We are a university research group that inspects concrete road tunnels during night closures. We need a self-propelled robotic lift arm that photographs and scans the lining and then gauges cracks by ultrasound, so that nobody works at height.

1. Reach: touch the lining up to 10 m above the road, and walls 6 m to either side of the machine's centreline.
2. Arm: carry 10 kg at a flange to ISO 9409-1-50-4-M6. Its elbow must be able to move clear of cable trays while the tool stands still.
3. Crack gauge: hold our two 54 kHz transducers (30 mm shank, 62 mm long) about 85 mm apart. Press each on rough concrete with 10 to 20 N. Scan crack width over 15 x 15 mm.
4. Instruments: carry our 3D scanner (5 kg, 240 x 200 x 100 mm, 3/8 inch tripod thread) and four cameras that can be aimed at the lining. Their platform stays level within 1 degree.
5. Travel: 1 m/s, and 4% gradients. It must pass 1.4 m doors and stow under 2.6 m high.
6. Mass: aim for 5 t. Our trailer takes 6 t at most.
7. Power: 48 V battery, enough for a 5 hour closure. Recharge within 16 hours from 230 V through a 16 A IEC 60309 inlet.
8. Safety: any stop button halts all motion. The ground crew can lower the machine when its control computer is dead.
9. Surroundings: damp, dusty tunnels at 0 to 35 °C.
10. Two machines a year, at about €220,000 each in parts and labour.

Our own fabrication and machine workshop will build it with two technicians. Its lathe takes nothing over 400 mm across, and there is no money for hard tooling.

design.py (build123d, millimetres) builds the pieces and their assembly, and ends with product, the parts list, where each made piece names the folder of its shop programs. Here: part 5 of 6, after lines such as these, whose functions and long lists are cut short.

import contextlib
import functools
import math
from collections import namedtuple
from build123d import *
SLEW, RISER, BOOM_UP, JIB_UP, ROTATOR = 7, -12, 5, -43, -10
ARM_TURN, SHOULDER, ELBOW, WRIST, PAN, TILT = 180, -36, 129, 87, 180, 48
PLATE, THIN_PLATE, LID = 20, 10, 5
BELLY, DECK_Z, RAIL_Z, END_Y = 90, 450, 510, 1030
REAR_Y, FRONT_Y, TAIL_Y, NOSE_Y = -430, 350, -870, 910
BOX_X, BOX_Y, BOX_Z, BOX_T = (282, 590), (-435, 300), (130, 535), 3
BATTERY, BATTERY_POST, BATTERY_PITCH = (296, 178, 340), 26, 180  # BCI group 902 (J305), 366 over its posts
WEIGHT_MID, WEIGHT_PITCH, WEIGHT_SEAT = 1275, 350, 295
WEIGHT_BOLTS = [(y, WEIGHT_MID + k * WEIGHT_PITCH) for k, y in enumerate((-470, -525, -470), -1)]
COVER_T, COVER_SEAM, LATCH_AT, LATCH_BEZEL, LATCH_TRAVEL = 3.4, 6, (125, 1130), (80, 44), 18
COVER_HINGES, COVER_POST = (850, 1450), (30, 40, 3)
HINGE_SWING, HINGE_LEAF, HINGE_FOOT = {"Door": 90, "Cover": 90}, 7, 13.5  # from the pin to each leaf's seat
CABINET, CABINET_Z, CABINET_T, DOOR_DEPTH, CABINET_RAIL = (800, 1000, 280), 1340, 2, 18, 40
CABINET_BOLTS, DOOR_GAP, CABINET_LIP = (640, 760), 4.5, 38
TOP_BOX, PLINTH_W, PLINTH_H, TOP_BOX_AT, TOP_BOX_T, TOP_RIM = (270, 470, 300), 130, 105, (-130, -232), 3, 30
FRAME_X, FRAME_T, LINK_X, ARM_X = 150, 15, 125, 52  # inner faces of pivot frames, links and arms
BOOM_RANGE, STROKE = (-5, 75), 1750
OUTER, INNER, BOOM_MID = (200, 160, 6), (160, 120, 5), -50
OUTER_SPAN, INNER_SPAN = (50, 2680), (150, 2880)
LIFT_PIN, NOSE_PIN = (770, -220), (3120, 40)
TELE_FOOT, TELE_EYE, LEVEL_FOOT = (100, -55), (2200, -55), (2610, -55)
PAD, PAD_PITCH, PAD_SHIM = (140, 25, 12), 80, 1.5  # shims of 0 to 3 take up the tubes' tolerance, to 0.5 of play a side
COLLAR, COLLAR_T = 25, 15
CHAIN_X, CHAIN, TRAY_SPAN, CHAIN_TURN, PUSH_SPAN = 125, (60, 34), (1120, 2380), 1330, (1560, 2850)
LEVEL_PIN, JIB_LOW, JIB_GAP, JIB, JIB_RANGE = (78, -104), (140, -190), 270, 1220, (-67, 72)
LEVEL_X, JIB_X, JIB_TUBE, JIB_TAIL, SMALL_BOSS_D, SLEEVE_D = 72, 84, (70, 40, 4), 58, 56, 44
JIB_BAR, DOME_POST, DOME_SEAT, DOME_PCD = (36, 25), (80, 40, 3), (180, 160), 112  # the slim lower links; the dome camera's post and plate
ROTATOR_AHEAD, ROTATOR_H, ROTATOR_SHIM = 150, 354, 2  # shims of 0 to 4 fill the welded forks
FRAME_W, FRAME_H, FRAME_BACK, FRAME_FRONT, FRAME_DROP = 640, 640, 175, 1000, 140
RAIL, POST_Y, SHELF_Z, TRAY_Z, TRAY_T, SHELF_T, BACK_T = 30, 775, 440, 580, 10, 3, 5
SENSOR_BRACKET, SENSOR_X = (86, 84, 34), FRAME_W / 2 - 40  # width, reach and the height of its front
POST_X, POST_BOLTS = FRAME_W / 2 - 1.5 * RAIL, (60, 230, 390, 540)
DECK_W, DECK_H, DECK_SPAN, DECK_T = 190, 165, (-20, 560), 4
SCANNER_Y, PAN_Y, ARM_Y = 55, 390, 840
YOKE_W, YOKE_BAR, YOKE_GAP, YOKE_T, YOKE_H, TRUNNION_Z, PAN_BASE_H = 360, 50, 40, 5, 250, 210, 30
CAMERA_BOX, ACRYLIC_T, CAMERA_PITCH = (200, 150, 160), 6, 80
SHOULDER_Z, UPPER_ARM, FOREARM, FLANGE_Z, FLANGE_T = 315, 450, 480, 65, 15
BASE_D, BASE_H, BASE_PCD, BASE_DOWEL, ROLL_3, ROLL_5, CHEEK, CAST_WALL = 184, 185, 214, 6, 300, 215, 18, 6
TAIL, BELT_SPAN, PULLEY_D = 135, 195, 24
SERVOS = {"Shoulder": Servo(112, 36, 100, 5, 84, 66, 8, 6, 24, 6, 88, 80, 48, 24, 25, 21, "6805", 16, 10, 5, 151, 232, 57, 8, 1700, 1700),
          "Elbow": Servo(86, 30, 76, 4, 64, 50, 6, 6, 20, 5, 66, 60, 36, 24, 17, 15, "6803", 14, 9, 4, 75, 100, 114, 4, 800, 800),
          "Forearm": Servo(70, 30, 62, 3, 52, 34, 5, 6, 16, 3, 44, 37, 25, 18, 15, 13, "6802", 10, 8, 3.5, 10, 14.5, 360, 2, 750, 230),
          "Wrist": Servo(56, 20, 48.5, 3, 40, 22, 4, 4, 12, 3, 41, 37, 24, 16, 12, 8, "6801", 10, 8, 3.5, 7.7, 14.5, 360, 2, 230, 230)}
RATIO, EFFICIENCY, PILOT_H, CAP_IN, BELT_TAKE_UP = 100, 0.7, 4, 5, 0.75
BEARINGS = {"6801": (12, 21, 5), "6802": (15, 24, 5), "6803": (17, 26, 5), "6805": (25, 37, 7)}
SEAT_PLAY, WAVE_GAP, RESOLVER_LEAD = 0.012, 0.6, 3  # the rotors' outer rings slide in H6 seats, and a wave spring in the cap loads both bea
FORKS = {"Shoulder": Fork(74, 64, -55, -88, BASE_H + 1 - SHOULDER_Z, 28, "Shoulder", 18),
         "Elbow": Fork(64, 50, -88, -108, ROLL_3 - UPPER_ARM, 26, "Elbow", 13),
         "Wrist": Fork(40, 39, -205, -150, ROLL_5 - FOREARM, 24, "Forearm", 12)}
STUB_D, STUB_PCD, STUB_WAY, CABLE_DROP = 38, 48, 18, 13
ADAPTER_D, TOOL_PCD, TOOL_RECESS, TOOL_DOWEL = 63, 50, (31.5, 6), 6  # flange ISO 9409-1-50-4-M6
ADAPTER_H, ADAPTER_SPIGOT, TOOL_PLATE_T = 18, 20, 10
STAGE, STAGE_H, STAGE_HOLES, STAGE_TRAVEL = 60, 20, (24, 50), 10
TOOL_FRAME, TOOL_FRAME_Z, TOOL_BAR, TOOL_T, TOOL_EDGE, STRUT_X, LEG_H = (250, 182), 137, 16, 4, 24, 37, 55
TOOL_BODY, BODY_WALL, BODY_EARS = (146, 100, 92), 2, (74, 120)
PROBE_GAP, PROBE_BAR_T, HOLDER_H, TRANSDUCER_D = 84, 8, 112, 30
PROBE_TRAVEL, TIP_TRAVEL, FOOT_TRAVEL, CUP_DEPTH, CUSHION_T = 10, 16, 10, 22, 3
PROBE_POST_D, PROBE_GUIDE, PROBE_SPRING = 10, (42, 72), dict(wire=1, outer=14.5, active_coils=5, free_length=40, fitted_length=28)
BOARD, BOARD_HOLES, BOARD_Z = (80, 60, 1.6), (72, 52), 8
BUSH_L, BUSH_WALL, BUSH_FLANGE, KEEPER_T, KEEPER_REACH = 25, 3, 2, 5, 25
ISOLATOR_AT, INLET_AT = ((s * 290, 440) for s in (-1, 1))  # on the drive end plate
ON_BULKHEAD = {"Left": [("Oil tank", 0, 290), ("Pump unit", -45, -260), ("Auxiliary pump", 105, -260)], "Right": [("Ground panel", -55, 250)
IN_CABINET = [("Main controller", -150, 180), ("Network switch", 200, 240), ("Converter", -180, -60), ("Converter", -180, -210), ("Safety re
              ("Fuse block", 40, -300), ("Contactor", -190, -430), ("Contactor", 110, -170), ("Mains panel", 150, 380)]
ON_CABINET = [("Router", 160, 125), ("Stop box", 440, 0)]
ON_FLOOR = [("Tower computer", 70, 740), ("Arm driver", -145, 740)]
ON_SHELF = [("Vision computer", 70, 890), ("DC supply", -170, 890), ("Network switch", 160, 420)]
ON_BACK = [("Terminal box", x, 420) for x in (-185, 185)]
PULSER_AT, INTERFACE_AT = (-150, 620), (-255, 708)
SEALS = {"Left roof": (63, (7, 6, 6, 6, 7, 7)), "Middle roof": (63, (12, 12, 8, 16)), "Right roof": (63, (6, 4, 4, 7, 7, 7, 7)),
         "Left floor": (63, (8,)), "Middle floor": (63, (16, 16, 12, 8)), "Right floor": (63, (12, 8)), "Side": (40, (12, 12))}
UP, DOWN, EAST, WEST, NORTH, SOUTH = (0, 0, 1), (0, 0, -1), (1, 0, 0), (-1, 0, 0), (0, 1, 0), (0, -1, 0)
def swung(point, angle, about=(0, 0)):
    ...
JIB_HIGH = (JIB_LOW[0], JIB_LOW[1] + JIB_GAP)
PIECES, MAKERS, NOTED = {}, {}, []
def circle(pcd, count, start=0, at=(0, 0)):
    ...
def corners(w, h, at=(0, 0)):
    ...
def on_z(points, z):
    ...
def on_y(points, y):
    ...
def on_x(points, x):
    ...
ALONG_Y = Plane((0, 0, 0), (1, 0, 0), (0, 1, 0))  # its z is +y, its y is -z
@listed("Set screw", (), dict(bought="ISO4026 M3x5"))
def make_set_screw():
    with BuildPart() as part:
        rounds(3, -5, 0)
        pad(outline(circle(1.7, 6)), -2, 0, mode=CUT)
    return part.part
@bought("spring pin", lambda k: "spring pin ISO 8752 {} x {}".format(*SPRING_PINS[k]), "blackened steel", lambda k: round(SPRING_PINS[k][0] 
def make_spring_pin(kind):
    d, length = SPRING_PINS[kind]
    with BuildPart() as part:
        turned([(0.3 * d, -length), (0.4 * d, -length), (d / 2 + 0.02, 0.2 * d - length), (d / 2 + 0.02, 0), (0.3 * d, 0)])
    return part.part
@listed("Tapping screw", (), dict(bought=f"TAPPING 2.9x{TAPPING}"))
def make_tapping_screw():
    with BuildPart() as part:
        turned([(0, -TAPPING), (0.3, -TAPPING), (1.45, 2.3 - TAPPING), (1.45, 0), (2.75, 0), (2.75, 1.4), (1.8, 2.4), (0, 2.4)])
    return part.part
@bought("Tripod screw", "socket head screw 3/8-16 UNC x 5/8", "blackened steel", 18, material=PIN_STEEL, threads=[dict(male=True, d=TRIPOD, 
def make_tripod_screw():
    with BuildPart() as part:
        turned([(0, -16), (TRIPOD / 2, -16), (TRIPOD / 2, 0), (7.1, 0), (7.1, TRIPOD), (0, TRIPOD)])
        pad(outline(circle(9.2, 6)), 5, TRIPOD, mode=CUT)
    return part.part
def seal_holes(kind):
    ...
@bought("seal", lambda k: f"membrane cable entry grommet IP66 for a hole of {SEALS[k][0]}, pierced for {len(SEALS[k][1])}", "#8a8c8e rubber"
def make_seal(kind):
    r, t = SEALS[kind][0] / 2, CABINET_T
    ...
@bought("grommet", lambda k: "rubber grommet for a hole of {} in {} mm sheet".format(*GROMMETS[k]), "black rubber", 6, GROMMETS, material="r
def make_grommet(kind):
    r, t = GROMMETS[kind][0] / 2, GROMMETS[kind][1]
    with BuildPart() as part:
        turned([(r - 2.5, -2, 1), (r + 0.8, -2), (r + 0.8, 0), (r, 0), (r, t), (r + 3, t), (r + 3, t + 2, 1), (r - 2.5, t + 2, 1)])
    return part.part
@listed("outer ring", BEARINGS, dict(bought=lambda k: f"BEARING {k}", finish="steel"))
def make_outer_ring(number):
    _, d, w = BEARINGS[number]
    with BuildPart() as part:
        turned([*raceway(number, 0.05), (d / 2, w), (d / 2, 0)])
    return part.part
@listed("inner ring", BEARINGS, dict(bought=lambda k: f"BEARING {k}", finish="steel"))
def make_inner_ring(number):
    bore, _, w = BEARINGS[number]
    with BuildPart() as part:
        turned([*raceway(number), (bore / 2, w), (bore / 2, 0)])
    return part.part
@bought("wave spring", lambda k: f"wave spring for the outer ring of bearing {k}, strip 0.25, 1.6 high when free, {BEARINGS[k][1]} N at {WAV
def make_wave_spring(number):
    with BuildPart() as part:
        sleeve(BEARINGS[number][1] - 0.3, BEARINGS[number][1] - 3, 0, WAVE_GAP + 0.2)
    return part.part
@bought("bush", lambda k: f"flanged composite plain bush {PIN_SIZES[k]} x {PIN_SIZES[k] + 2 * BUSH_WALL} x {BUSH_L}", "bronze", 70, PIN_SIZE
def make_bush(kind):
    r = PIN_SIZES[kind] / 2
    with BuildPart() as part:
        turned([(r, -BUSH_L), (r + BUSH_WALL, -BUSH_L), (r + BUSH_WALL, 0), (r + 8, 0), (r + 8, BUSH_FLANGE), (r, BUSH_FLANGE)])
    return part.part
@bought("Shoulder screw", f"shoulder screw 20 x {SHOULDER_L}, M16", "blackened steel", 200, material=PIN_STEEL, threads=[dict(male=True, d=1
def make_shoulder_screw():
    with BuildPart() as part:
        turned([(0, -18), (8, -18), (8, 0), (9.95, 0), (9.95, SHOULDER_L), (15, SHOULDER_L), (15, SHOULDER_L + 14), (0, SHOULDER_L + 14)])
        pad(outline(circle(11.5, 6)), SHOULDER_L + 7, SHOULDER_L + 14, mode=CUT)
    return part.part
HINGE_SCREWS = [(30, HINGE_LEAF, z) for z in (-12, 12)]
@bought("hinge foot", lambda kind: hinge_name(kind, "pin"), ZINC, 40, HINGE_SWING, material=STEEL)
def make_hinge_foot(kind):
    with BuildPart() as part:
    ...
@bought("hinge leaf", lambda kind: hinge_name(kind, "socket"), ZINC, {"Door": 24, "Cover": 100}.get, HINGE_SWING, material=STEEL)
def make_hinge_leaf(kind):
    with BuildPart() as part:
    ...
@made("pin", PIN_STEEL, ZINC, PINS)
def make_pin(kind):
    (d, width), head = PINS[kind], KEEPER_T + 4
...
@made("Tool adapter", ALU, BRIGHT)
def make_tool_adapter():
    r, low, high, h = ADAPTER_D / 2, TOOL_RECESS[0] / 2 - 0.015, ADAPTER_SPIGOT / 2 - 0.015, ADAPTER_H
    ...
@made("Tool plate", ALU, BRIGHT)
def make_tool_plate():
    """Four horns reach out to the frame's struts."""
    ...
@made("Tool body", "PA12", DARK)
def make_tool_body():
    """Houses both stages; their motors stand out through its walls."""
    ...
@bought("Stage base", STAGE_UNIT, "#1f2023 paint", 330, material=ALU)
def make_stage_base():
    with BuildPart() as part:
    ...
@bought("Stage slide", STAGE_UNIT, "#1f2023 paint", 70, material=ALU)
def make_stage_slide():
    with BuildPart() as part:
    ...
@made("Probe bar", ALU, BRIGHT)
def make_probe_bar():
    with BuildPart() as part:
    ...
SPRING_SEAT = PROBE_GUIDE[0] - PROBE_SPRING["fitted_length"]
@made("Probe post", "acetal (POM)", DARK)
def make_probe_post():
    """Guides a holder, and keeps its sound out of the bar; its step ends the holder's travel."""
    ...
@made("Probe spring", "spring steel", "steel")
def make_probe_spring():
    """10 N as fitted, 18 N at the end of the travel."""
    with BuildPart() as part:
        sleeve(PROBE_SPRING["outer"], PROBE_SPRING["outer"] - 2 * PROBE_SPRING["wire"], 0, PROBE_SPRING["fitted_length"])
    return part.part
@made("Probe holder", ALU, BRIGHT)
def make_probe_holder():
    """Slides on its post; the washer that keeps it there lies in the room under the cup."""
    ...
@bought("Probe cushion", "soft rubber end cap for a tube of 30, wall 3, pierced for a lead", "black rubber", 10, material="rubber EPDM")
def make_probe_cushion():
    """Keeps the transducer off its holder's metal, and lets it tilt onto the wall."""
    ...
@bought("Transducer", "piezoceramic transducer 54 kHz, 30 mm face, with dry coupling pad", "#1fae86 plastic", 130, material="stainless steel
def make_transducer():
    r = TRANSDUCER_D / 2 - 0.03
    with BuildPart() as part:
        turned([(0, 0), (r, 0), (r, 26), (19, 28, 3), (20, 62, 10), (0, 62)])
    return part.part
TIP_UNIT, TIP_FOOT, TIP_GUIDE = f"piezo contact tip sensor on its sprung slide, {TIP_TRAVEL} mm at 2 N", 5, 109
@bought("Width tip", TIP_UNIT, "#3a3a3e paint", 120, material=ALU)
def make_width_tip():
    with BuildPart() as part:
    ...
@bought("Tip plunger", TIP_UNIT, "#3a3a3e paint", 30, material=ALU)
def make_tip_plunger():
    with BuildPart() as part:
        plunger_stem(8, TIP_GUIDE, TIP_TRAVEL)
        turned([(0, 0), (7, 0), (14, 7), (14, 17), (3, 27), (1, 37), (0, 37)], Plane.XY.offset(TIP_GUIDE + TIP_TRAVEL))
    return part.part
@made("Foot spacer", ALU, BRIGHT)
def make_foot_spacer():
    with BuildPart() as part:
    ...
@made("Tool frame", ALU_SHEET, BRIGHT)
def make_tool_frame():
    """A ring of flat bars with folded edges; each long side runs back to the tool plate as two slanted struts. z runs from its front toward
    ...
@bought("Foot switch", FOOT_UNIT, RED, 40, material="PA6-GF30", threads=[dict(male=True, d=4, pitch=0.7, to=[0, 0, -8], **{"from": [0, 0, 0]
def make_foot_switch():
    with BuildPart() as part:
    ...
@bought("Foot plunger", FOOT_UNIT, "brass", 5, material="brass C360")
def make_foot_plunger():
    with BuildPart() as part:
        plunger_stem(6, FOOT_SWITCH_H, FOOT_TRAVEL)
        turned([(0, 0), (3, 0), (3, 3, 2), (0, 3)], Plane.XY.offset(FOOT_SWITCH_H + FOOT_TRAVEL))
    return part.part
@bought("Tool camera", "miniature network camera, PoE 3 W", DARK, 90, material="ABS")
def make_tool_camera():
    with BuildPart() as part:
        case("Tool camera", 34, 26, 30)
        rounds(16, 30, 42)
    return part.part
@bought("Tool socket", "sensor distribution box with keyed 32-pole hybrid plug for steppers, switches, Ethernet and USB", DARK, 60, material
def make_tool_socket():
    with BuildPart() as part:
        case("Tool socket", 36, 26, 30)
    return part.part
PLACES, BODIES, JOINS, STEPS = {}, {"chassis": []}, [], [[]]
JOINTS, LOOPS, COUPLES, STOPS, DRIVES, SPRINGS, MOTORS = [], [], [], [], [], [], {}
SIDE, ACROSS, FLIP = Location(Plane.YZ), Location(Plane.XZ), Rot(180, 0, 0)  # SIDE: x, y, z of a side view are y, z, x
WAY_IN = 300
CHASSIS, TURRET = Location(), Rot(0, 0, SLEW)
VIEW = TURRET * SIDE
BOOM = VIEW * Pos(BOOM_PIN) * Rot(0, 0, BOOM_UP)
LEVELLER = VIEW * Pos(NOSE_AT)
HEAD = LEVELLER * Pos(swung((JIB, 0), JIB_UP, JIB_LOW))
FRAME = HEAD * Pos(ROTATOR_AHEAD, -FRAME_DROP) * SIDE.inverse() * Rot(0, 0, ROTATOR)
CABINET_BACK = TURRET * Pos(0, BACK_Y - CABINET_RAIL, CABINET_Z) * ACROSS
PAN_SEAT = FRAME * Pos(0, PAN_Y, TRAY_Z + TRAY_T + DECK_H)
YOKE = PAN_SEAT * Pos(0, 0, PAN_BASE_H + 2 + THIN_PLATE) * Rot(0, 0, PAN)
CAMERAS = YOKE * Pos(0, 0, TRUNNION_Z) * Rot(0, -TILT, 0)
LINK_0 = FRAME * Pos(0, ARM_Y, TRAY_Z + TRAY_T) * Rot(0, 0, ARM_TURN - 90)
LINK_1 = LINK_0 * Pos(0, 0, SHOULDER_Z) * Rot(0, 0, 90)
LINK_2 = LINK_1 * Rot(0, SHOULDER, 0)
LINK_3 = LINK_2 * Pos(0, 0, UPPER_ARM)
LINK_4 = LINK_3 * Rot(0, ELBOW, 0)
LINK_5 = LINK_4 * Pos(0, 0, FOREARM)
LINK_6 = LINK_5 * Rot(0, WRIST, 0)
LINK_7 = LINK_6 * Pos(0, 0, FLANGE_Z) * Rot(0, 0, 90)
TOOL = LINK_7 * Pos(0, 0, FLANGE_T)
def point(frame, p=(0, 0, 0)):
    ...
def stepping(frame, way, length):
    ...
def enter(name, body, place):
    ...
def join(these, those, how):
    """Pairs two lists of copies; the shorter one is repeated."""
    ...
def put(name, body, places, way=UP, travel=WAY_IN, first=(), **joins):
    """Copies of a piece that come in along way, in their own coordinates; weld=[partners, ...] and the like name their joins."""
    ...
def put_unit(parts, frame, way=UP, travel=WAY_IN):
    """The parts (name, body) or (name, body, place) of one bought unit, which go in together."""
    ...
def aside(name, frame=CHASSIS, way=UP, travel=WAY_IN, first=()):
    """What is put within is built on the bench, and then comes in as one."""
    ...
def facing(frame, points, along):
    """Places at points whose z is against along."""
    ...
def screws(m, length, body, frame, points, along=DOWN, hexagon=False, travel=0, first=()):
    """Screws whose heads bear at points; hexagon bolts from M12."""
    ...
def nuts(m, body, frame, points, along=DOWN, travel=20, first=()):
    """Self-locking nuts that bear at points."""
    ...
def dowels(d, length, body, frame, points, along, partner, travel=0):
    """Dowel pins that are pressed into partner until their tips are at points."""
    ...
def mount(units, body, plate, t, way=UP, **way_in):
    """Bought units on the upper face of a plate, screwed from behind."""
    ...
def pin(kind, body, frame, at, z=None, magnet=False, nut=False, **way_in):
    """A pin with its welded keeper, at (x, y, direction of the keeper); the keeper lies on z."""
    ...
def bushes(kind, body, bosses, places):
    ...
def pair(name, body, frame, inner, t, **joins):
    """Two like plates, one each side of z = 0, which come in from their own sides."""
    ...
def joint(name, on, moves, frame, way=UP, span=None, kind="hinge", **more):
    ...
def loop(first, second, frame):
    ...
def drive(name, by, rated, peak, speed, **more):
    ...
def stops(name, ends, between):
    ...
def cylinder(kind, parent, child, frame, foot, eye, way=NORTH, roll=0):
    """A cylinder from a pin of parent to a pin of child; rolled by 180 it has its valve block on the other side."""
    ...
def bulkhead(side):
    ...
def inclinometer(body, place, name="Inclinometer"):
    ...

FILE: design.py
def build_boom():
    b, i = "boom", "inner boom"
    trays = [BOOM * Location(Plane((sum(TRAY_SPAN) / 2, CHAIN_LOW - CHAIN[1] / 2 - 3, s * CHAIN_X), UP, NORTH)) for s in (1, -1)]
    with aside("boom", VIEW, NORTH):
        tube = put("Outer boom", b, BOOM)
        cheeks = pair("Boom cheek", b, BOOM, OUTER[1] / 2, THIN_PLATE, weld=[tube])
        boss = put("Riser boss", b, BOOM, weld=[cheeks])
        pair("Boom lug", b, BOOM, ARM_X, FRAME_T, weld=[tube])
        put("Chain tray", b, trays, weld=[tube])
        put("Mouth collar", b, [BOOM * Pos(x, BOOM_MID) * SIDE for x in (MOUTH_PADS - PAD[0] / 2, MOUTH_PADS + PAD[0] / 2 - COLLAR_T)], weld=[tube])
        bushes("Riser", b, boss, [BOOM])
        chains = [BOOM * Pos(CHAIN_TURN, (CHAIN_LOW + CHAIN_HIGH) / 2, s * CHAIN_X) for s in (1, -1)]
        reach = (CHAIN_HIGH - CHAIN_LOW + CHAIN[1]) / 2
        for place in chains:
            put_unit([("Boom chain", b), ("Chain end", i, place * Pos(PUSH_SPAN[0] - CHAIN_TURN, reach + CHAIN_PROUD))], place, NORTH)
            screws(6, 12, b, place, chain_screws(CHAIN_END - CHAIN_TURN, -reach - 3), NORTH)
        with aside("inner boom", BOOM, EAST, OUTER_SPAN[1]):
            tube, nose = put("Inner boom", i, BOOM), BOOM * Pos(NOSE_PIN)
            plates = pair("Nose plate", i, nose, INNER[1] / 2, THIN_PLATE, weld=[tube])
            boss = put("Nose boss", i, nose, weld=[plates])
            bridge = put("Push bridge", i, BOOM * Location(Plane((BRIDGE_AT, 0, 0), DOWN, EAST)), NORTH, weld=[tube])
            pushers = put("Push tube", i, [BOOM * Pos(0, PUSH_Y, s * CHAIN_X) for s in (1, -1)], NORTH, weld=[bridge])
            put("Push lug", i, [BOOM * Location(Plane((PUSH_SPAN[0], PUSH_Y + PUSH_TUBE[0] / 2, s * CHAIN_X), EAST, NORTH)) for s in (1, -1)], weld=[pushers])
            put("Wire anchor", i, facing(BOOM, [(BRIDGE_AT, *WIRE_AT)], EAST), travel=20)
            bushes("Nose", i, boss, [nose])
            for seat in pad_seats(REAR_PADS, INNER, True):
                put("Pad shim", i, BOOM * seat)
                put("Wear pad", i, BOOM * seat * Pos(0, 0, PAD_SHIM))
                screws(8, 16, i, BOOM * seat, on_z(PAD_SCREWS, -INNER[2]), UP, True, first=[stepping(BOOM, WEST, 150)])
            for name, z in (("Wear pad", PAD[2] + PAD_SHIM), ("Pad shim", PAD_SHIM)):
                put(name, b, [BOOM * seat * Pos(0, 0, -z) for seat in pad_seats(MOUTH_PADS, OUTER, False)], travel=20)
            *ram, guide = put_unit([("Telescope barrel", b), ("Telescope rod", i, BOOM * Pos(TELE_EYE)), ("Nose guide", b)], BOOM * Pos(TELE_FOOT), WEST, TELE_EYE[0] + 100)
            join(ram[:1], [guide], "press")
            drive("level", cylinder("Level", i, "leveller", BOOM, LEVEL_FOOT, swung(LEVEL_PIN, -BOOM_UP, NOSE_PIN), EAST, 180), 5600, 6200, 3)
            for p in (TELE_EYE, LEVEL_FOOT):
                pin("Inner", i, BOOM, (*p, 180))
        for seat in pad_seats(MOUTH_PADS, OUTER, False):
            screws(8, 16, b, BOOM * seat, on_z(PAD_SCREWS, OUTER[2]), hexagon=True)
        pin("Boom", b, BOOM, (*TELE_FOOT, 0))
        for place in chains:
            screws(6, 16, i, place, chain_screws(PUSH_SPAN[0] - CHAIN_TURN, reach + CHAIN_PROUD + 6), SOUTH)
    pin("Riser", "boom pivot", VIEW, PIVOT_PINS["boom"][1:])
    pin("King", b, BOOM * FLIP, (LIFT_PIN[0], -LIFT_PIN[1], -165), ARM_X + FRAME_T)
    for name, x in (("Inclinometer", REEL_AT - 200), ("Draw wire", REEL_AT)):
        inclinometer(b, BOOM * Location(Plane((x, BOOM_MID + OUTER[0] / 2, 0), EAST, NORTH)), name)
    screws(6, 12, b, BOOM, [EARTH_BOLT], SOUTH)
    joint("boom", "boom pivot", b, BOOM, span=[a - BOOM_UP for a in BOOM_RANGE], after={"riser": 5})  # it dips below level only when the riser has left its rest
    joint("telescope", b, i, BOOM * Pos(0, BOOM_MID), EAST, (0, STROKE), "slide")
    stops("telescope", (0, STROKE), ram)
    drive("telescope", ram, 30000, 39000, 90)


def knuckle(body, plate, frame, long, short, way):
    """Two plates joined by a long boss, with two short ones that leave room for a cylinder's eye."""
    outer = JIB_X - 0.5 - BUSH_FLANGE - BUSH_L / 2
    stubs = [frame * Pos(short) * turn * Pos(0, 0, outer) for turn in (Location(), FLIP)]
    with aside(body, frame, way):
        boss = put("Jib boss", body, frame * Pos(long))
        plates = pair(plate, body, frame, LEVEL_X, THIN_PLATE, weld=[boss])
        bushes("Stub", body, put("Stub boss", body, stubs, weld=[plates]), stubs)
        bushes("Jib", body, boss, [frame * Pos(long)])

def build_jib():
    knuckle("leveller", "Leveller plate", LEVELLER, JIB_HIGH, JIB_LOW, EAST)
    for p in ((0, 0), LEVEL_PIN):
        pin("Leveller", "leveller", LEVELLER, (*p, 180))
    inclinometer("leveller", LEVELLER * Pos(*LEVEL_SENSOR, -LEVEL_X - THIN_PLATE) * FLIP)
    top = swung((JIB, 0), JIB_UP, JIB_HIGH)
    drive("jib", cylinder("Jib", "jib", "jib link", LEVELLER, top, JIB_LOW, WEST), 4000, 4600, 5)
    links = {"jib": (JIB_HIGH, 1), "jib link": (JIB_LOW, -1)}
    for body, (root, up) in links.items():
        frame = LEVELLER * Pos(root) * Rot(0, 0, JIB_UP)
        sides = [frame * Pos(0, 0, s * (JIB_X + JIB_TUBE[1] / 2)) for s in (1, -1)]
        straps = [frame * Location(Plane((x, up * (JIB_TUBE if up > 0 else JIB_BAR)[0] / 2, 0), EAST, (0, up, 0))) for x in (JIB_STRAPS if up > 0 else JIB_STRAPS[1:])]
        with aside(body, frame, (0, up, 0)):
            tubes = put("Jib tube", body, sides) if up > 0 else pair("Jib link", body, frame, JIB_X + JIB_TUBE[1] - JIB_BAR[1], JIB_BAR[1])
            for x in (0, JIB):
                for side, tube, way in zip(sides, tubes, (UP, DOWN)):
                    put("Jib sleeve", body, side * Pos(x, 0), way, weld=[[tube]])
            first, *_ = [put("Jib strap", body, strap, weld=[tubes]) for strap in straps]
            if up > 0:
                post, seat = put("Camera post", body, straps[0] * Pos(0, 0, 6) * Rot(0, -90, 0), EAST, weld=[first]), straps[0] * Pos(0, 0, 176)
                put("Camera seat", body, seat, weld=[post])
                put("Dome camera", body, seat * Pos(0, 0, 4))
                screws(5, 12, body, seat, on_z(circle(DOME_PCD, 3), 0), UP)
                mount([("Jib valve", 0, 0)], body, straps[1], 6)
                inclinometer(body, straps[1] * Pos(0, -STRAP_SEAT, 6))
        pin("Jib", body, frame, (0, 0, 180), nut=up > 0)
        joint(body, "leveller", body, frame, span=[a - JIB_UP for a in JIB_RANGE] if up > 0 else None)
    knuckle("head", "Head plate", HEAD, (0, 0), (0, JIB_GAP), EAST)
    for body, (root, up) in links.items():
        pin("Jib", body, LEVELLER * Pos(root) * Rot(0, 0, JIB_UP), (JIB, 0, 0), nut=up > 0)
    rotator = HEAD * Pos(ROTATOR_AHEAD, JIB_GAP / 2) * SIDE.inverse()
    drive("rotator", put_unit([("Rotator body", "head"), ("Rotator shaft", "frame", rotator * Rot(0, 0, ROTATOR))], rotator, NORTH), 1200, 1500, 10)
    put("Body shim", "head", [HEAD * Pos(0, 0, z) for z in (ROTATOR_PAD, -LEVEL_X)], EAST)
    for s in (1, -1):
        screws(12, 30, "head", HEAD, on_z(HEAD_BOLTS, s * (LEVEL_X + THIN_PLATE)), (0, 0, -s))
    joint("level", "inner boom", "leveller", LEVELLER, span=[BOOM_UP - a for a in BOOM_RANGE[::-1]])
    joint("head", "jib", "head", LEVELLER * Pos(top))
    loop("jib link", "head", HEAD)
    joint("rotator", "head", "frame", rotator, span=(-90 - ROTATOR, 90 - ROTATOR))


def build_cabinet():
    t, (w, h, depth) = "turret", CABINET
    with aside("cabinet", CABINET_BACK):
        body = put("Cabinet body", t, CABINET_BACK)
        ends = [CABINET_BACK * Pos(0, y) * Rot(90, 0, 0) for y in (h / 2, CABINET_T - h / 2)]
        plates = put("Cabinet end", t, ends, NORTH, weld=[body])
        lip = put("Cabinet lip", t, CABINET_BACK * Pos(0, 0, depth - CABINET_T), weld=[body, plates])
        hinges = [CABINET_BACK * Location(Plane((9 - w / 2, y, depth + HINGE_FOOT), EAST, SOUTH)) for y in HINGES]
        pins = put("Door hinge foot", t, hinges, NORTH, weld=[lip])
        for name, plate, end, turn in zip(("roof", "floor"), plates, ends, (Pos(0, 0, CABINET_T) * FLIP, Location())):
            for side, p in zip(("Left", "Middle", "Right"), CABINET_WAYS):
                put(f"{side} {name} seal", t, end * Pos(p) * turn, travel=20, snap=[[plate]])
        left = CABINET_BACK * Pos(CABINET_T - w / 2, 0) * Rot(0, -90, 0)
        put("Side seal", t, left * Pos(CABINET_GLAND[::-1]), snap=[body])
        put("Main switch", t, left * Pos(*MAIN_SWITCH[::-1], CABINET_T), clamp=[body])
        mount(IN_CABINET, t, CABINET_BACK, CABINET_T)
        mount([(unit, z + 35, y) for unit, y, z in ON_CABINET], t, left, CABINET_T)
        put("Stop button", t, left * Pos(ON_CABINET[1][2] + 35 - 70, ON_CABINET[1][1], CABINET_T + 70))
        screws(6, 16, t, CABINET_BACK, [(*EARTH_STUD, 0)], UP)
        nuts(6, t, CABINET_BACK, [(*EARTH_STUD, CABINET_T)])
        put("Chain guide", t, CABINET_BACK * Pos((w + GUIDE_W) / 2, 0, GUIDE_Z) * Rot(0, 180, 0), WEST)
        screws(6, 16, t, CABINET_BACK, on_x(GUIDE_BOLTS, w / 2 + 3), WEST)
        nuts(6, t, CABINET_BACK, on_x(GUIDE_BOLTS, w / 2 - CABINET_T), EAST, 60, [stepping(CABINET_BACK, UP, depth)])
    screws(8, 55, t, CABINET_BACK, on_z(corners(*CABINET_BOLTS), CABINET_T), hexagon=True)
    for x, y in corners(*CABINET_BOLTS):
        nuts(8, t, CABINET_BACK, [(x, y, -CABINET_RAIL)], UP, 14, [stepping(CABINET_BACK, NORTH, 200) if x < 0 < y else stepping(CABINET_BACK, EAST, x)])
    hung, reach = CABINET_BACK * Location(Plane((RISER_CHAIN_AT[0], RISER_LOOP, RISER_CHAIN_AT[1]), NORTH, WEST)), RISER_BEND + CHAIN[1] / 2
    put_unit([("Riser chain", t), ("Chain end", "boom pivot", hung * Pos(RISER_ENDS[1] - RISER_LOOP, reach + CHAIN_PROUD))], hung, EAST, 1300)
    screws(6, 12, t, hung, chain_screws(RISER_ENDS[0] - RISER_LOOP, -reach - 3), NORTH)
    screws(6, 16, "boom pivot", hung, chain_screws(RISER_ENDS[1] - RISER_LOOP, reach + CHAIN_PROUD + 6), SOUTH)
    put("Door seal", t, CABINET_BACK * Pos(0, 0, depth), glue=[lip])
    face = CABINET_BACK * Pos(0, 0, DOOR_Z)
    with aside("door", CABINET_BACK, NORTH, 17, [stepping(CABINET_BACK, WEST, 16), stepping(CABINET_BACK, UP, WAY_IN)]):
        door = put("Cabinet door", "door", face * Rot(0, 180, 0))
        sockets = put("Door hinge leaf", "door", hinges, SOUTH, weld=[door])
        joint("door", t, "door", hinges[0], span=(0, HINGE_SWING["Door"]), holds_by="hand", lifts_off=True, after={"lower lock": -90, "upper lock": -90})
        stops("door", [HINGE_SWING["Door"]], [pins[0], sockets[0]])
        for name, p in zip(("lower lock", "upper lock"), LOCKS):
            lock, back = face * Pos(p), -LOCK_DEPTH - LOCK_CAM[2]
            unit = put_unit([("Lock case", "door"), ("Lock spindle", name)], lock)
            join(unit[:1], door, "clamp")
            put("Lock cam", name, lock * Pos(0, 0, back), DOWN)
            put("Cam washer", name, lock * Pos(0, 0, back - 1), DOWN)
            screws(4, 10, name, lock, [(0, 0, back - 1)], UP)
            joint(name, "door", name, lock, span=(-90, 0), holds_by=unit)
            stops(name, (-90, 0), unit)


def build_cover(side, s):
    cover, latch, seat = f"{side.lower()} cover", f"{side.lower()} latch", TURRET * latch_seat(s)
    with aside(cover, TURRET, NORTH, 20, [stepping(TURRET, (s, 0, 0), 500)]):
        put(f"{side} cover", cover, TURRET)
        unit = put_unit([("Latch case", cover), ("Latch bolt", latch)], seat, DOWN, 60)
        screws(4, 10, cover, seat, on_z(LATCH_SCREWS, 0))
        if s > 0:
            mount([("Beacon", 0, 0)], cover, TURRET * BEACON_SEAT, COVER_T)
    for z in COVER_HINGES:
        screws(4, 10, cover, TURRET * cover_hinge(s, z) * Pos(0, COVER_T), HINGE_SCREWS, SOUTH)
    joint(latch, cover, latch, seat, EAST, (0, LATCH_TRAVEL), "slide", holds_by=unit)
    stops(latch, (0, LATCH_TRAVEL), unit)


def dress_turret():
    t = "turret"
    for side, s in (("Left", -1), ("Right", 1)):
        mount(ON_BULKHEAD[side], t, bulkhead(side), LID)
        weight = put(f"{side} counterweight", t, TURRET, (s, 0, 0))
        screws(20, 110, t, TURRET, on_x(WEIGHT_BOLTS, s * WEIGHT_SEAT), (-s, 0, 0), travel=WAY_IN)
    put("Aerial", t, [TURRET * place for place in AERIALS], magnet=[weight])
    _, x, y = ON_BULKHEAD["Right"][0]
    put("Stop button", t, bulkhead("Right") * Pos(x, y, LID) * Location(Plane(STOP_ON_PANEL, z_dir=WEST)))
    build_cabinet()
    build_cover("Left", -1)
    build_cover("Right", 1)
    seat = TURRET * TOP_BOX_SEAT
    tray = seat * Pos(0, 0, PLINTH_H) * Rot(0, 0, 90)
    with aside("top box", seat):
        ends = put("Top box tray", t, tray)
        put("Top box plinth", t, seat, DOWN, weld=[ends])
        pair("Top box side", t, seat * Pos(0, 0, PLINTH_H) * SIDE, TOP_BOX[0] / 2 - TOP_BOX_T, TOP_BOX_T, weld=[ends])
    screws(8, 16, t, seat, on_z(TOP_BOX_BOLTS, TOP_BOX_T), hexagon=True, travel=PLINTH_H + TOP_BOX[2])
    mount([("Inverter", 0, 0)], t, seat * Pos(0, 0, PLINTH_H), TOP_BOX_T, first=[stepping(seat, NORTH, 450)])
    lid = seat * Pos(0, 0, PLINTH_H + TOP_BOX[2]) * Rot(0, 180, 0)
    put("Top box lid", t, lid, DOWN)
    for s in (1, -1):
        screws(4, 10, t, lid, on_y(RIM_SCREWS, s * (TOP_BOX[1] / 2 + 2.2)), (0, -s, 0))


def build_frame():
    f, back = "frame", FRAME * Pos(0, FRAME_REAR) * ACROSS
    with aside("frame back", FRAME, NORTH):
        plate = put("Frame back", f, back)
        put("Frame ear", f, [FRAME * Pos(0, 0, z) for z in EAR_Z], SOUTH, weld=[plate])
        put("Level rib", f, [FRAME * Pos(0, FRAME_BACK, z) for z in RIB_Z], SOUTH, weld=[plate])
        put("Upright rib", f, [FRAME * Pos(x + RIB_T / 2, FRAME_BACK, (sum(RIB_Z) + RIB_T) / 2) * Rot(0, -90, 0) for x in (-303, 303)], SOUTH, weld=[plate])
        put("Frame grommet", f, [back * Pos(p) for p in BACK_WAYS], snap=[plate])
        mount(ON_BACK, f, back, BACK_T)
    put("Shaft shim", f, [FRAME * Pos(0, 0, z) for z in (EAR_Z[0] + THIN_PLATE, EAR_Z[1] - ROTATOR_SHIM)], EAST)
    for z, way in ((EAR_Z[0], UP), (EAR_Z[1] + THIN_PLATE, DOWN)):
        screws(10, 30, f, FRAME, on_z(circle(76, 4, 45), z), way)
    with aside("rack", FRAME, NORTH):
        posts = put("Frame post", f, [FRAME * Pos(p) * Rot(0, -90, 0) for p in POSTS], EAST)
        for kind, z in (("Floor", 0), ("Shelf", SHELF_Z)):
            sides = put("Side rail", f, [FRAME * Pos(s * (FRAME_W - RAIL) / 2, 0, z + RAIL / 2) * Rot(0, 0, 90) for s in (-1, 1)], weld=[posts])
            for y in (FRAME_REAR + 1.5 * RAIL, POST_Y + RAIL, FRAME_FRONT - RAIL / 2):
                front = put("Cross rail", f, FRAME * Pos(0, y, z + RAIL / 2), weld=[sides])
            put(f"{kind} plate", f, FRAME * Pos(0, 0, z + RAIL), weld=[sides])
        put("Cross rail", f, FRAME * Pos(0, POST_Y + RAIL, TRAY_Z - RAIL / 2), weld=[posts[2:]])
        bracket = FRAME * Pos(SENSOR_X, FRAME_FRONT + SENSOR_BRACKET[1] / 2, SHELF_Z + 2) * Rot(0, 0, 90)
        put("Sensor bracket", f, bracket, EAST, weld=[front, sides[1:]])
        mount([("Shelf scanner", 0, 0)], f, bracket * Pos(0, 0, SHELF_T) * FLIP, SHELF_T)
        mount(ON_SHELF, f, FRAME * Pos(0, 0, SHELF_Z + RAIL), SHELF_T, NORTH, travel=2 * RAIL)
        mount([("Tool interface", *INTERFACE_AT)], f, FRAME * Pos(0, 0, SHELF_Z + RAIL), SHELF_T, travel=2 * RAIL)
        mount(ON_FLOOR, f, FRAME * Pos(0, 0, RAIL), SHELF_T, NORTH)
        pulser = FRAME * Pos(*PULSER_AT, SHELF_Z + RAIL + SHELF_T)
        put("Pulser box", f, pulser)
        screws(4, 10, f, pulser, on_z(PULSER_EARS, 4))
        put("Pulser board", f, pulser * Pos(0, 0, BOARD_Z))
        put("Tapping screw", f, [pulser * Pos(*p, BOARD_Z + BOARD[2]) for p in corners(*BOARD_HOLES)], travel=30)
        put("Pulser lid", f, pulser * Pos(0, 0, PULSER_BOX[2]))
        put("Tapping screw", f, [pulser * Pos(*p, PULSER_BOX[2] + 3) for p in corners(PULSER_BOX[0] - 9, PULSER_BOX[1] - 20)], travel=30)
    screws(10, 30, f, FRAME, [(x, FRAME_BACK, z) for x in (-POST_X, POST_X) for z in POST_BOLTS], NORTH, travel=120)
    deck = FRAME * Pos(0, 0, TRAY_Z + TRAY_T + DECK_H)
    with aside("tray", FRAME):
        tray = put("Arm tray", f, FRAME * Pos(0, 0, TRAY_Z + TRAY_T) * Rot(0, 180, 0))
        dowels(BASE_DOWEL, 24, f, FRAME, on_z(circle(BASE_PCD, 2, 90, (0, ARM_Y)), TRAY_Z), DOWN, tray)
        top = put("Camera deck", f, deck * Rot(0, 180, 0), DOWN, weld=[tray])
        put("Profile scanner", f, deck * Pos(0, SCANNER_Y))
        put("Tripod screw", f, deck * Pos(0, SCANNER_Y, -DECK_T) * FLIP, travel=20)
        put("Deck grommet", f, deck * Pos(*DECK_WAY, -DECK_T), snap=[top])
    screws(8, 25, f, FRAME, on_z(POSTS, TRAY_Z + TRAY_T))


def build_camera_head():
    with aside("pan drive", PAN_SEAT):
        put("Pan base", "frame", PAN_SEAT)
        drive("pan", put_unit([("Pan servo", "frame"), ("Pan output", "yoke", PAN_SEAT * Rot(0, 0, PAN))], PAN_SEAT, DOWN), 12, 20, 60)
        screws(4, 16, "frame", PAN_SEAT, on_z(circle(82, 4), -6), UP)
    screws(5, 20, "frame", PAN_SEAT, on_z(PAN_BOLTS, PAN_BASE_H - PAN_SINK))
    put("Pan hub", "yoke", YOKE * Pos(0, 0, -THIN_PLATE))
    with aside("yoke", YOKE):
        put("Yoke frame", "yoke", YOKE * SIDE * Pos(0, 0, YOKE_GAP / 2))
        put("Yoke foot", "yoke", YOKE, WEST)
        put("Trunnion block", "yoke", [YOKE * Pos(0, s * YOKE_ARM, TRUNNION_Z) for s in (1, -1)], WEST)
        screws(4, 12, "yoke", YOKE, on_x(YOKE_SCREWS, YOKE_GAP / 2 + YOKE_T), WEST)
        put("Yoke frame", "yoke", YOKE * SIDE * Pos(0, 0, -YOKE_GAP / 2 - YOKE_T), DOWN)
        screws(4, 12, "yoke", YOKE, on_x(YOKE_SCREWS, -YOKE_GAP / 2 - YOKE_T), EAST)
    screws(6, 30, "yoke", YOKE, on_z(circle(44, 2, 90), YOKE_BAR - FOOT_SINK), travel=FOOT_SINK + 32)
    servo, idle = (CAMERAS * turn * ACROSS * Pos(0, 0, YOKE_W / 2) for turn in (Location(), Rot(0, 0, 180)))
    case_at = YOKE * Pos(0, 0, TRUNNION_Z) * ACROSS * Pos(0, 0, YOKE_W / 2)
    drive("tilt", put_unit([("Tilt servo", "yoke"), ("Tilt output", "cameras", servo)], case_at, travel=100), 12, 20, 60)
    screws(4, 12, "yoke", case_at, on_z(TILT_HOLES, 6))
    put("Trunnion", "cameras", idle)
    sides = []
    for seat, y in ((servo, CAMERA_BOX[0] / 2 - ACRYLIC_T), (idle, -CAMERA_BOX[0] / 2)):
        sides += put("Camera box side", "cameras", CAMERAS * ACROSS * Pos(0, 0, y), NORTH)
        screws(4, 12, "cameras", seat, on_z(TRUNNION_HOLES, -TRUNNION_L - ACRYLIC_T), UP, first=[stepping(CAMERAS, UP, 150)])
    for n, (z, units) in enumerate(zip(SHELVES, (ON_CAMERA_SHELF, ON_CAMERA_SHELF, [("Lamp", 0, 0)])), 1):
        with aside(f"camera shelf {n}", CAMERAS, EAST):
            put("Camera shelf", "cameras", CAMERAS * Pos(0, 0, z), glue=[sides])
            mount(units, "cameras", CAMERAS * Pos(0, 0, z), ACRYLIC_T)
    put("Star knob", "cameras", idle * Pos(0, 0, 2))
    joint("pan", "frame", "yoke", PAN_SEAT, span=(-170, 170))
    joint("tilt", "yoke", "cameras", case_at, span=(-30 - TILT, 90 - TILT))


def bearing(number, housing, shaft, place, way):
    """housing, shaft: (body, copy) of what each ring is pressed into or onto; a ring that slides in its seat has no copy."""
    rings = put_unit([(f"{number} outer ring", housing[0]), (f"{number} inner ring", shaft[0])], place, way)
    for ring, (_, partner) in zip(rings, (housing, shaft)):
        if partner:
            join([ring], partner, "press")
    return rings


def motor(n, size, body, at):
    """Frameless motor with its case, bearings, brake and resolver; the rotor is a body of its own."""
    s, (wall, _, cap, *_, end), spin = SERVOS[size], levels(size), f"rotor {n}"
    shaft = put(f"{size} rotor shaft", spin, at)
    rotor = put(f"{size} rotor", spin, at, glue=[shaft])
    bearing(s.bearing, (body, None), (spin, shaft), at * Pos(0, 0, -wall), UP)
    bearing(s.bearing, (body, None), (spin, shaft), at * Pos(0, 0, cap - wall + 2), DOWN)
    with aside(f"stator {n}", at):
        housing = put(f"{size} motor case", body, at)
        stator = put(f"{size} stator", body, at, DOWN, glue=[housing])
    with aside(f"motor cap {n}", at, DOWN):
        lid = put(f"{size} motor cap", body, at, press=[housing])
        put(f"{s.bearing} wave spring", body, at * Pos(0, 0, cap - wall + 2 - WAVE_GAP), travel=20)
    put("Short spring pin", body, facing(at, [cap_pin(size)], NORTH), travel=12, press=[lid])
    for fixed, turning, how in (("brake", "brake disc", "press"), ("resolver", "resolver rotor", "glue")):
        join(put_unit([(f"{size} {fixed}", body), (f"{size} {turning}", spin)], at, DOWN)[1:], shaft, how)
    screws(3, s.brake + s.resolver + wall, body, at, on_z(brake_screws(size), end), UP)
    joint(spin, body, spin, at)
    MOTORS[n] = size, body, at
    return stator + rotor, shaft


def reducer(n, size, fixed, output, spin, shaft, at, turn):
    parts = put_unit([(f"{size} circular spline", fixed), (f"{size} flexspline", output, at * Rot(0, 0, turn)), (f"{size} wave generator", spin)], at)
    join(parts[2:], shaft, "press")
    COUPLES.append({"follows": spin, "drive": f"arm {n}", "ratio": -RATIO if fixed < output else RATIO, "between": [parts[2], parts[1]], "unit": True})
    return parts[1:2]


def servo_joint(n, size, fixed, output, face, turn=0):
    """A whole servo joint in its seat; face is its output flange, which the next link has turned by turn."""
    s = SERVOS[size]
    at = face * Pos(0, 0, -s.h)
    with aside(f"servo {n}", at):
        by, shaft = motor(n, size, fixed, at)
        flange = reducer(n, size, fixed, output, f"rotor {n}", shaft, at, turn)
        if n in (1, 3, 5):
            with aside(f"guide {n}", face, travel=150):
                pilot = put(f"{size} pilot", output, face, glue=[flange])
                put(f"{size} guide tube", output, face, DOWN, glue=[pilot])
        if n % 2:
            dowels(s.dowel, 4 * s.dowel, output, face * Rot(0, 0, turn), on_z(output_dowel(size), -2 * s.dowel), DOWN, flange)
    screws(s.m, math.ceil((s.h + levels(size)[0]) / 10) * 10, fixed, at, on_z(circle(s.pcd, 6), s.h - 1.5 - s.m))
    drive(f"arm {n}", by, s.rated, s.peak, s.speed)


def fork(n, size, link):
    f, m = FORKS[size], SERVOS[FORKS[size].below].out_m
    name = put(f"{size} fork", f"link {n}", link)
    screws(m, {8: 35, 6: 30, 5: 20}[m], f"link {n}", link, on_z(output_holes(f.below), f.root + ROOT_GRIP[size]))
    return name


def pulley(body, at):
    name = put("Pulley", body, at)
    put("Set screw", body, facing(at, [(SERVOS["Wrist"].shaft / 2 + 5.005, 0, sum(PULLEY_SPAN) / 2)], WEST), travel=10)
    return name


def close_fork(n, size, link, inner):
    """The stub and bearing on the idle side, and both green caps."""
    body, out = f"link {n}", FORKS[size].half + CHEEK
    side = link * ACROSS * Pos(0, 0, out)
    with aside(f"stub {n}", side):
        bearing("6805", (f"link {n + 1}", inner), (body, put("Pivot stub", body, side)), side * Pos(0, 0, -CHEEK - 2 - BEARINGS["6805"][2]), DOWN)
    screws(4, 12, body, side, on_z(circle(STUB_PCD, 3, 90), 4))
    for turn in (0, 180):
        cap = link * Rot(0, 0, turn) * Location(ALONG_Y) * Pos(0, 0, out)
        cover = put(f"{size} cap", body, cap, travel=50)
        screws(3, 12, body, cap, [(x, -z, 6) for x, z in cover_screws(size)], travel=50)
    if size == "Elbow":
        put("Sensor board", body, cap * Pos(0, 35, FORKS[size].cover), travel=50, glue=[cover])


def build_arm():
    base = put("Arm base", "frame", LINK_0)
    screws(10, 30, "frame", LINK_0, on_z(circle(BASE_PCD, 4, 45), FOOT_H))
    plug = LINK_0 * Pos(0, PLUG_Y, PLUG_Z) * Location(ALONG_Y)
    put("Arm plug", "frame", plug)
    screws(4, 12, "frame", plug, on_z(PLUG_HOLES, 5))
    servo_joint(1, "Shoulder", "frame", "link 1", LINK_0 * Pos(0, 0, BASE_H + 1), 90)
    for n, size, piece, parent, child, bend, roll, next_size in ((1, "Shoulder", "Upper arm", LINK_1, LINK_2, SHOULDER, ROLL_3, "Elbow"), (3, "Elbow", "Forearm", LINK_3, LINK_4, ELBOW, ROLL_5, "Forearm")):
        s, half = SERVOS[size], FORKS[size].half
        cheeks = fork(n, size, parent)
        with aside(piece, child):
            link = put(piece, f"link {n + 1}", child)
            servo_joint(n + 1, size, f"link {n + 1}", f"link {n}", child * Location(ALONG_Y) * Pos(0, 0, half), -bend)
            servo_joint(n + 2, next_size, f"link {n + 1}", f"link {n + 2}", child * Pos(0, 0, roll))
        dowels(s.dowel, 4 * s.dowel, f"link {n}", parent, on_y(output_dowel(size), half - 2 * s.dowel), SOUTH, cheeks, 40)
        screws(s.out_m, {8: 35, 6: 30}[s.out_m], f"link {n}", parent, on_y(output_holes(size), half + CHEEK), SOUTH)
        close_fork(n, size, parent, link)
    s, out = SERVOS["Wrist"], FORKS["Wrist"].half + CHEEK
    fork(5, "Wrist", LINK_5)
    at = LINK_5 * Location(Plane((0, out + levels("Wrist")[0], -BELT_SPAN), UP, NORTH))
    with aside("motor 6", at):
        by, shaft = motor(6, "Wrist", "link 5", at)
        small = pulley("rotor 6", at)
    drive("arm 6", by, s.rated, s.peak, s.speed)
    side = LINK_5 * ACROSS * Pos(0, 0, -out)
    with aside("reducer 6", side, DOWN):
        plate, shaft = put("Input plate", "link 5", side), ["Input shaft-1"]
        bearing(s.bearing, ("link 5", plate), ("input 6", shaft), side * Pos(0, 0, -BEARINGS[s.bearing][2]), UP)
        put("Input shaft", "input 6", side)
        reducer(6, "Wrist", "link 5", "link 6", "input 6", shaft, side, -WRIST)
        screws(3, 20, "link 5", side, on_z(circle(s.pcd, 6), s.h - 1.5 - s.m))
        large = pulley("input 6", at * Pos(BELT_SPAN, 0))
    screws(3, 16, "link 5", side, on_z(INPUT_SCREWS, -INPUT_T), UP)
    joint("input 6", "link 5", "input 6", side, DOWN)
    belt = enter("Belt", "link 5", at)
    STEPS[-1].append({"put": [belt], "in_place": "wound"})  # over the flanges, with the motor slid in; then the motor is drawn back and screwed down
    screws(3, 16, "link 5", at, on_z(circle(s.pcd, 6), 0))
    COUPLES.append({"follows": "rotor 6", "drive": "input 6", "between": small + large, "belt": belt})
    wrist = put("Wrist body", "link 6", LINK_6)
    dowels(s.dowel, 4 * s.dowel, "link 6", LINK_6, on_y(output_dowel("Wrist"), WRIST_HUB[1] + 2 * s.dowel), NORTH, wrist, 25)
    screws(4, 16, "link 6", LINK_6, on_y(output_holes("Wrist"), WRIST_FLOOR), NORTH)
    close_fork(5, "Wrist", LINK_5, wrist)
    laser = LINK_5 * Location(Plane((-FORKS["Wrist"].r, 0, LASER_Z - 32), NORTH, WEST))
    put("Arm laser", "link 5", laser)
    screws(3, 12, "link 5", laser, [(x, -32, 4) for x, _ in LASER_HOLES])
    servo_joint(7, "Wrist", "link 6", "link 7", LINK_6 * Pos(0, 0, FLANGE_Z), 90)
    put("Wrist tail", "link 6", LINK_6, DOWN)
    put("Tapping screw", "link 6", [LINK_6 * Pos(way * TAIL_SEAT, 0, TAIL_SCREW) * Rot(0, 90 * way, 0) for way in (1, -1)], travel=20)
    flange = put("Tool flange", "link 7", LINK_7)
    screws(4, 12, "link 7", LINK_7, on_z(output_holes("Wrist"), FLANGE_T - TOOL_RECESS[1] - 4.5))
    dowels(TOOL_DOWEL, 30, "link 7", TOOL, [(TOOL_PCD / 2, 0, -TOOL_DOWEL)], DOWN, flange)
    axes = ((LINK_1, UP, 177, 0), (LINK_2, NORTH, 91, SHOULDER), (LINK_2 * Pos(0, 0, ROLL_3), UP, 174, 0), (LINK_4, NORTH, 137, ELBOW),
            (LINK_4 * Pos(0, 0, ROLL_5), UP, 255, 0), (LINK_6, NORTH, 165, WRIST), (LINK_7, UP, 255, 0))
    for n, (frame, way, reach, posed) in enumerate(axes, 1):
        joint(f"arm {n}", f"link {n - 1}" if n > 1 else "frame", f"link {n}", frame, way, (-reach - posed, reach - posed))


def plunger(name, parts, on_body, place, travel):
    """A bought unit whose own spring holds its plunger out."""
    unit = put_unit([(parts[0], on_body), (parts[1], name)], place)
    joint(name, on_body, name, place, DOWN, (0, travel), "slide", holds_by=unit)
    stops(name, (0, travel), unit)


def probe(name, seat):
    """A transducer in its cushion and holder, which a spring pushes toward the wall."""
    post, top = put("Probe post", "tool y", seat), PROBE_GUIDE[1]
    screws(4, 16, "tool y", seat, [(0, 0, -PROBE_BAR_T)], UP)
    spring = put("Probe spring", "tool y", seat * Pos(0, 0, SPRING_SEAT))
    holder = put("Probe holder", name, seat)
    washer = put("Cam washer", "tool y", seat * Pos(0, 0, top))
    screws(4, 10, "tool y", seat, [(0, 0, top + 1)], travel=60)
    cushion = put("Probe cushion", name, seat * Pos(0, 0, HOLDER_H - CUP_DEPTH), glue=[holder])
    put("Transducer", name, seat * Pos(0, 0, HOLDER_H - CUP_DEPTH + CUSHION_T), press=[cushion])
    screws(4, 10, name, seat, [(0, TRANSDUCER_D / 2 + CUSHION_T - 0.4 + 10, HOLDER_H - 11)], SOUTH)
    joint(name, "tool y", name, seat, DOWN, (0, PROBE_TRAVEL), "slide")
    stops(name, [0], holder + washer)
    stops(name, [PROBE_TRAVEL], holder + post)
    SPRINGS.append({"copy": spring[0], "from": ["tool y", point(seat, (0, 0, SPRING_SEAT))], "to": [name, point(seat, (0, 0, PROBE_GUIDE[0]))]})

def build_tool():
    t = "link 7"
    put("Tool adapter", t, TOOL)
    put("Tool plate", t, TOOL * Pos(0, 0, ADAPTER_H))
    screws(6, 30, t, TOOL, on_z(TOOL_BOLTS, STAGE_Z - 6.5))
    for name, on, at in (("tool x", t, TOOL * Pos(0, 0, STAGE_Z)), ("tool y", "tool x", TOOL * Pos(0, 0, STAGE_Z + STAGE_H) * Rot(0, 0, 90))):
        unit = put_unit([("Stage base", on), ("Stage slide", name)], at)
        screws(3, 16, on, at, on_z(corners(*STAGE_HOLES), STAGE_H / 2))
        joint(name, on, name, at, EAST, (-STAGE_TRAVEL, STAGE_TRAVEL), "slide")
        stops(name, (-STAGE_TRAVEL, STAGE_TRAVEL), unit)
        drive(name, unit, 50, 80, 5, brake=False)
    bar = TOOL * Pos(0, 0, STAGE_Z + 2 * STAGE_H)
    with aside("probes", bar, travel=100):
        put("Probe bar", "tool y", bar)
        for name, turn in (("sender", 0), ("receiver", 180)):
            probe(name, bar * Rot(0, 0, turn) * Pos(PROBE_GAP / 2, 0, PROBE_BAR_T))
        plunger("tip", ("Width tip", "Tip plunger"), "tool y", bar * Pos(0, 0, PROBE_BAR_T), TIP_TRAVEL)
        screws(3, 12, "tool y", bar, on_z(TIP_HOLES, PROBE_BAR_T + TIP_FOOT))
    screws(3, 16, "tool y", bar, on_z(corners(*STAGE_HOLES), PROBE_BAR_T))
    put("Tool body", t, TOOL * Pos(0, 0, STAGE_Z))
    screws(4, 12, t, TOOL, on_z(corners(*BODY_EARS), STAGE_Z + 4))
    ring = TOOL * Pos(0, 0, TOOL_FRAME_Z)
    with aside("tool frame", ring):
        put("Tool frame", t, ring * Pos(0, 0, TOOL_T) * Rot(0, 180, 0))
        put("Foot spacer", t, [ring * Pos(*p, TOOL_T) for p in LEGS])
        screws(4, 16, t, ring, on_z(LEGS, 0), UP)
        for n, p in enumerate(LEGS, 1):
            plunger(f"foot {n}", ("Foot switch", "Foot plunger"), t, ring * Pos(*p, TOOL_T + LEG_H), FOOT_TRAVEL)
        mount(ON_TOOL_FRAME, t, ring, TOOL_T)
    for s in (1, -1):
        screws(4, 16, t, TOOL, [(x, s * (STRUT_Y + TOOL_T), STRUT_Z) for x in (-STRUT_X, STRUT_X)], (0, -s, 0))

def copies(name):
    shape = MAKERS[name]()
    return [Compound.cast(shape.wrapped.Moved(place.wrapped)) for place in PLACES[name]]


def described(name):
    """A piece's entry, with the threads that were noted as it was built."""
    holes = [h for h in getattr(MAKERS[name](), "features", ()) if "tap" in h]
    threads = [{"male": False, "d": h["d"], "pitch": h["tap"], "from": list(h["at"]), "to": list(Vector(h["at"]) + Vector(h["along"]) * h["depth"])} for h in holes]
    return {**PIECES[name], "threads": threads} if threads else PIECES[name]


# ======== Cables and hoses; each is laid through corners, given body by body in that body's own frame
CABLES = []
SLEEVE, PALE_LEAD, GREY_LEAD, RED_LEAD = "black rubber", "white rubber", "#9a9a94 rubber", "#b5281e rubber"
ORANGE_LEAD, BLUE_LEAD, EARTH_LEAD = "#e07818 rubber", "#2d5fa8 rubber", "#b8c030 rubber"


def lay(d, *legs, finish=SLEEVE, bend=400):
    """legs: (body, frame, corner, ...). A corner (x, y, z, radius) is rounded to its own radius, else to bend, or as widely as its sides allow."""
    stops = [(body, Vector(point(frame, p[:3]))) for body, frame, *points in legs for p in points]
    radii = [p[3] if len(p) > 3 else bend for _, _, *points in legs for p in points]
    sides = [b - a for (_, a), (_, b) in zip(stops, stops[1:])]
    wants = [0, *(math.tan(math.radians(a.get_angle(b)) / 2) for a, b in zip(sides, sides[1:])), 0]
    through = [(*stops[0], sides[0])]
    for k, (body, corner) in enumerate(stops[1:-1], 1):
        radius = min(radii[k], *(sides[j].length / (wants[j] + wants[j + 1] + 1e-9) for j in (k - 1, k)))
        through += [(body, corner + side.normalized() * (s * radius * wants[k]), side) for s, side in ((-1, sides[k - 1]), (1, sides[k]))]
    through.append((*stops[-1], sides[-1]))
    kept = [p for p, q in zip(through, through[1:]) if (p[1] - q[1]).length > 0.5] + through[-1:]
    CABLES.append({"d": d, "finish": finish, "through": [[body, [round(v, 2) for v in p], [round(v, 4) for v in way.normalized()]] for body, p, way in kept]})


def beside(offset, *legs):
    """The legs of a way that runs beside another; offset is in the first leg's frame, and follows the bends."""
    stops = [(body, Vector(point(frame, p[:3])), p[3:]) for body, frame, *points in legs for p in points]
    ways = [(b[1] - a[1]).normalized() for a, b in zip(stops, stops[1:])]
    shift, shifted = Vector(point(legs[0][1], offset)) - legs[0][1].position, []
    for (body, corner, radius), a, b in zip(stops, [ways[0], *ways], [*ways, ways[-1]]):
        mitre = shift - a * (shift.dot(b) / (1 + a.dot(b)))
        shift = mitre - b * mitre.dot(b)
        shifted.append((body, CHASSIS, (*(corner + mitre), *radius)))
    return shifted


def twin(d, across, *legs, **more):
    """Flow and return, side by side."""
    for s in (1, -1):
        lay(d, *beside(tuple(s * (d / 2 + 0.5) * v for v in across), *legs), **more)


def backward(legs):
    return [(body, frame, *points[::-1]) for body, frame, *points in legs[::-1]]


def port(kind, *points):
    """A leg that ends at the valve block of a cylinder; its corners are measured from the middle of that block."""
    _, r, start, _ = ram_sizes(kind)
    return "boom" if kind == "Telescope" else f"{kind.lower()} barrel", PLACES[f"{kind} barrel"][0] * Pos(start + 50, -r - 12), *points


def on(name, body, *points, copy=0):
    """A leg in the coordinates of a piece."""
    return body, PLACES[name][copy], *points


def sealed(kind, hole, *heights):
    """A leg through one hole of a cabinet's seal, with the tightest bends that its cable bears; the heights count outward."""
    return on(f"{kind} seal", "turret", *((*seal_holes(kind)[hole], z, 3.2 * SEALS[kind][1][hole]) for z in heights))


def chassis(*points):
    return "chassis", CHASSIS, *points


def turret(*points):
    return "turret", TURRET, *points


def cabinet(*points):
    return "turret", CABINET_BACK, *points


def to_cabinet(x, z):
    """Along the turret's floor and out through its back."""
    return turret((x, -430, z), (x, -520, 725), (x, -620, 725))


def to_junction(x, y, z):
    """Up through the drive lid's slot, into the junction box."""
    return (x, y, 440), (x, y, z), (140, y, z)


def wire_batteries():
    (px, py), z, gap, over = POSTS_AT, LEAD_Z, FRONT_Y - TRUNK / 2 - 2, RAIL_Z - 13

    def from_box(s, k, low, up):
        """From the outer post of the first or last battery, out by the hinge, and through a loop that lets the box swing."""
        x, y, out = s * (BATTERY_X + px), BATTERY_Y[k] + s * py, s * (BOX_X[1] - BOX_WAYS[k == 0][1])
        start = [(x - 9 * s, y, z), (out, y, z)] if k == 0 else [(x, y - 9, z), (x, y - 70, z), (out, y - 70, z)]
        return [("right box" if s > 0 else "left box", CHASSIS, *start, (out, gap, z)), chassis((out, gap, low), (s * up, gap, low), (s * up, gap, over))]

    def trunk(*legs, **more):
        lay(TRUNK, *legs, bend=3 * TRUNK, **more)
    for s, box in ((1, "right box"), (-1, "left box")):
        for y in BATTERY_Y[::2]:
            x = s * (BATTERY_X - px)
            trunk((box, CHASSIS, (x, y - s * py + 9, z), (x, y - s * py + BATTERY_PITCH - 9, z)))
    trunk(*from_box(1, 0, 215, 298), chassis((298, 450, over), (-298, 450, over)), *backward(from_box(-1, 0, 215, 298)))
    trunk(*from_box(1, 3, 190, 278), chassis((278, 447, over), (278, 447, 385), (312, 600, 385), (312, 720, ISOLATOR_AT[1])), on("Battery isolator", "chassis", (-22, 0, 80)), finish=RED_LEAD)
    trunk(on("Battery isolator", "chassis", (22, 0, 80)), chassis((268, 662, ISOLATOR_AT[1]), (295, 662, 180)), finish=RED_LEAD)
    trunk(*from_box(-1, 3, 190, 278), chassis((-278, 447, over), (-278, 447, 385), (-120, 490, 425), (345, 490, 435), (345, 640, 300), (338, 655, 180)))
    for a, b, finish in (((262, 660, 180), (170, 630, 206), RED_LEAD), ((130, 630, 206), (126, 530, 198), RED_LEAD), ((340, 600, 180), (270, 530, 198), SLEEVE)):
        lay(BRANCH, chassis(a, (*a[:2], 260), (*b[:2], 260), b), finish=finish, bend=3 * BRANCH)
    lay(8, chassis((-40, 592, 140), (225, 592, 140)))
    lay(10, on("Mains inlet", "chassis", (0, 0, -INLET_BACK)), chassis((-INLET_AT[0], 680, INLET_AT[1]), (-INLET_AT[0], 680, 220), (-INLET_AT[0], 640, 220)), bend=40)
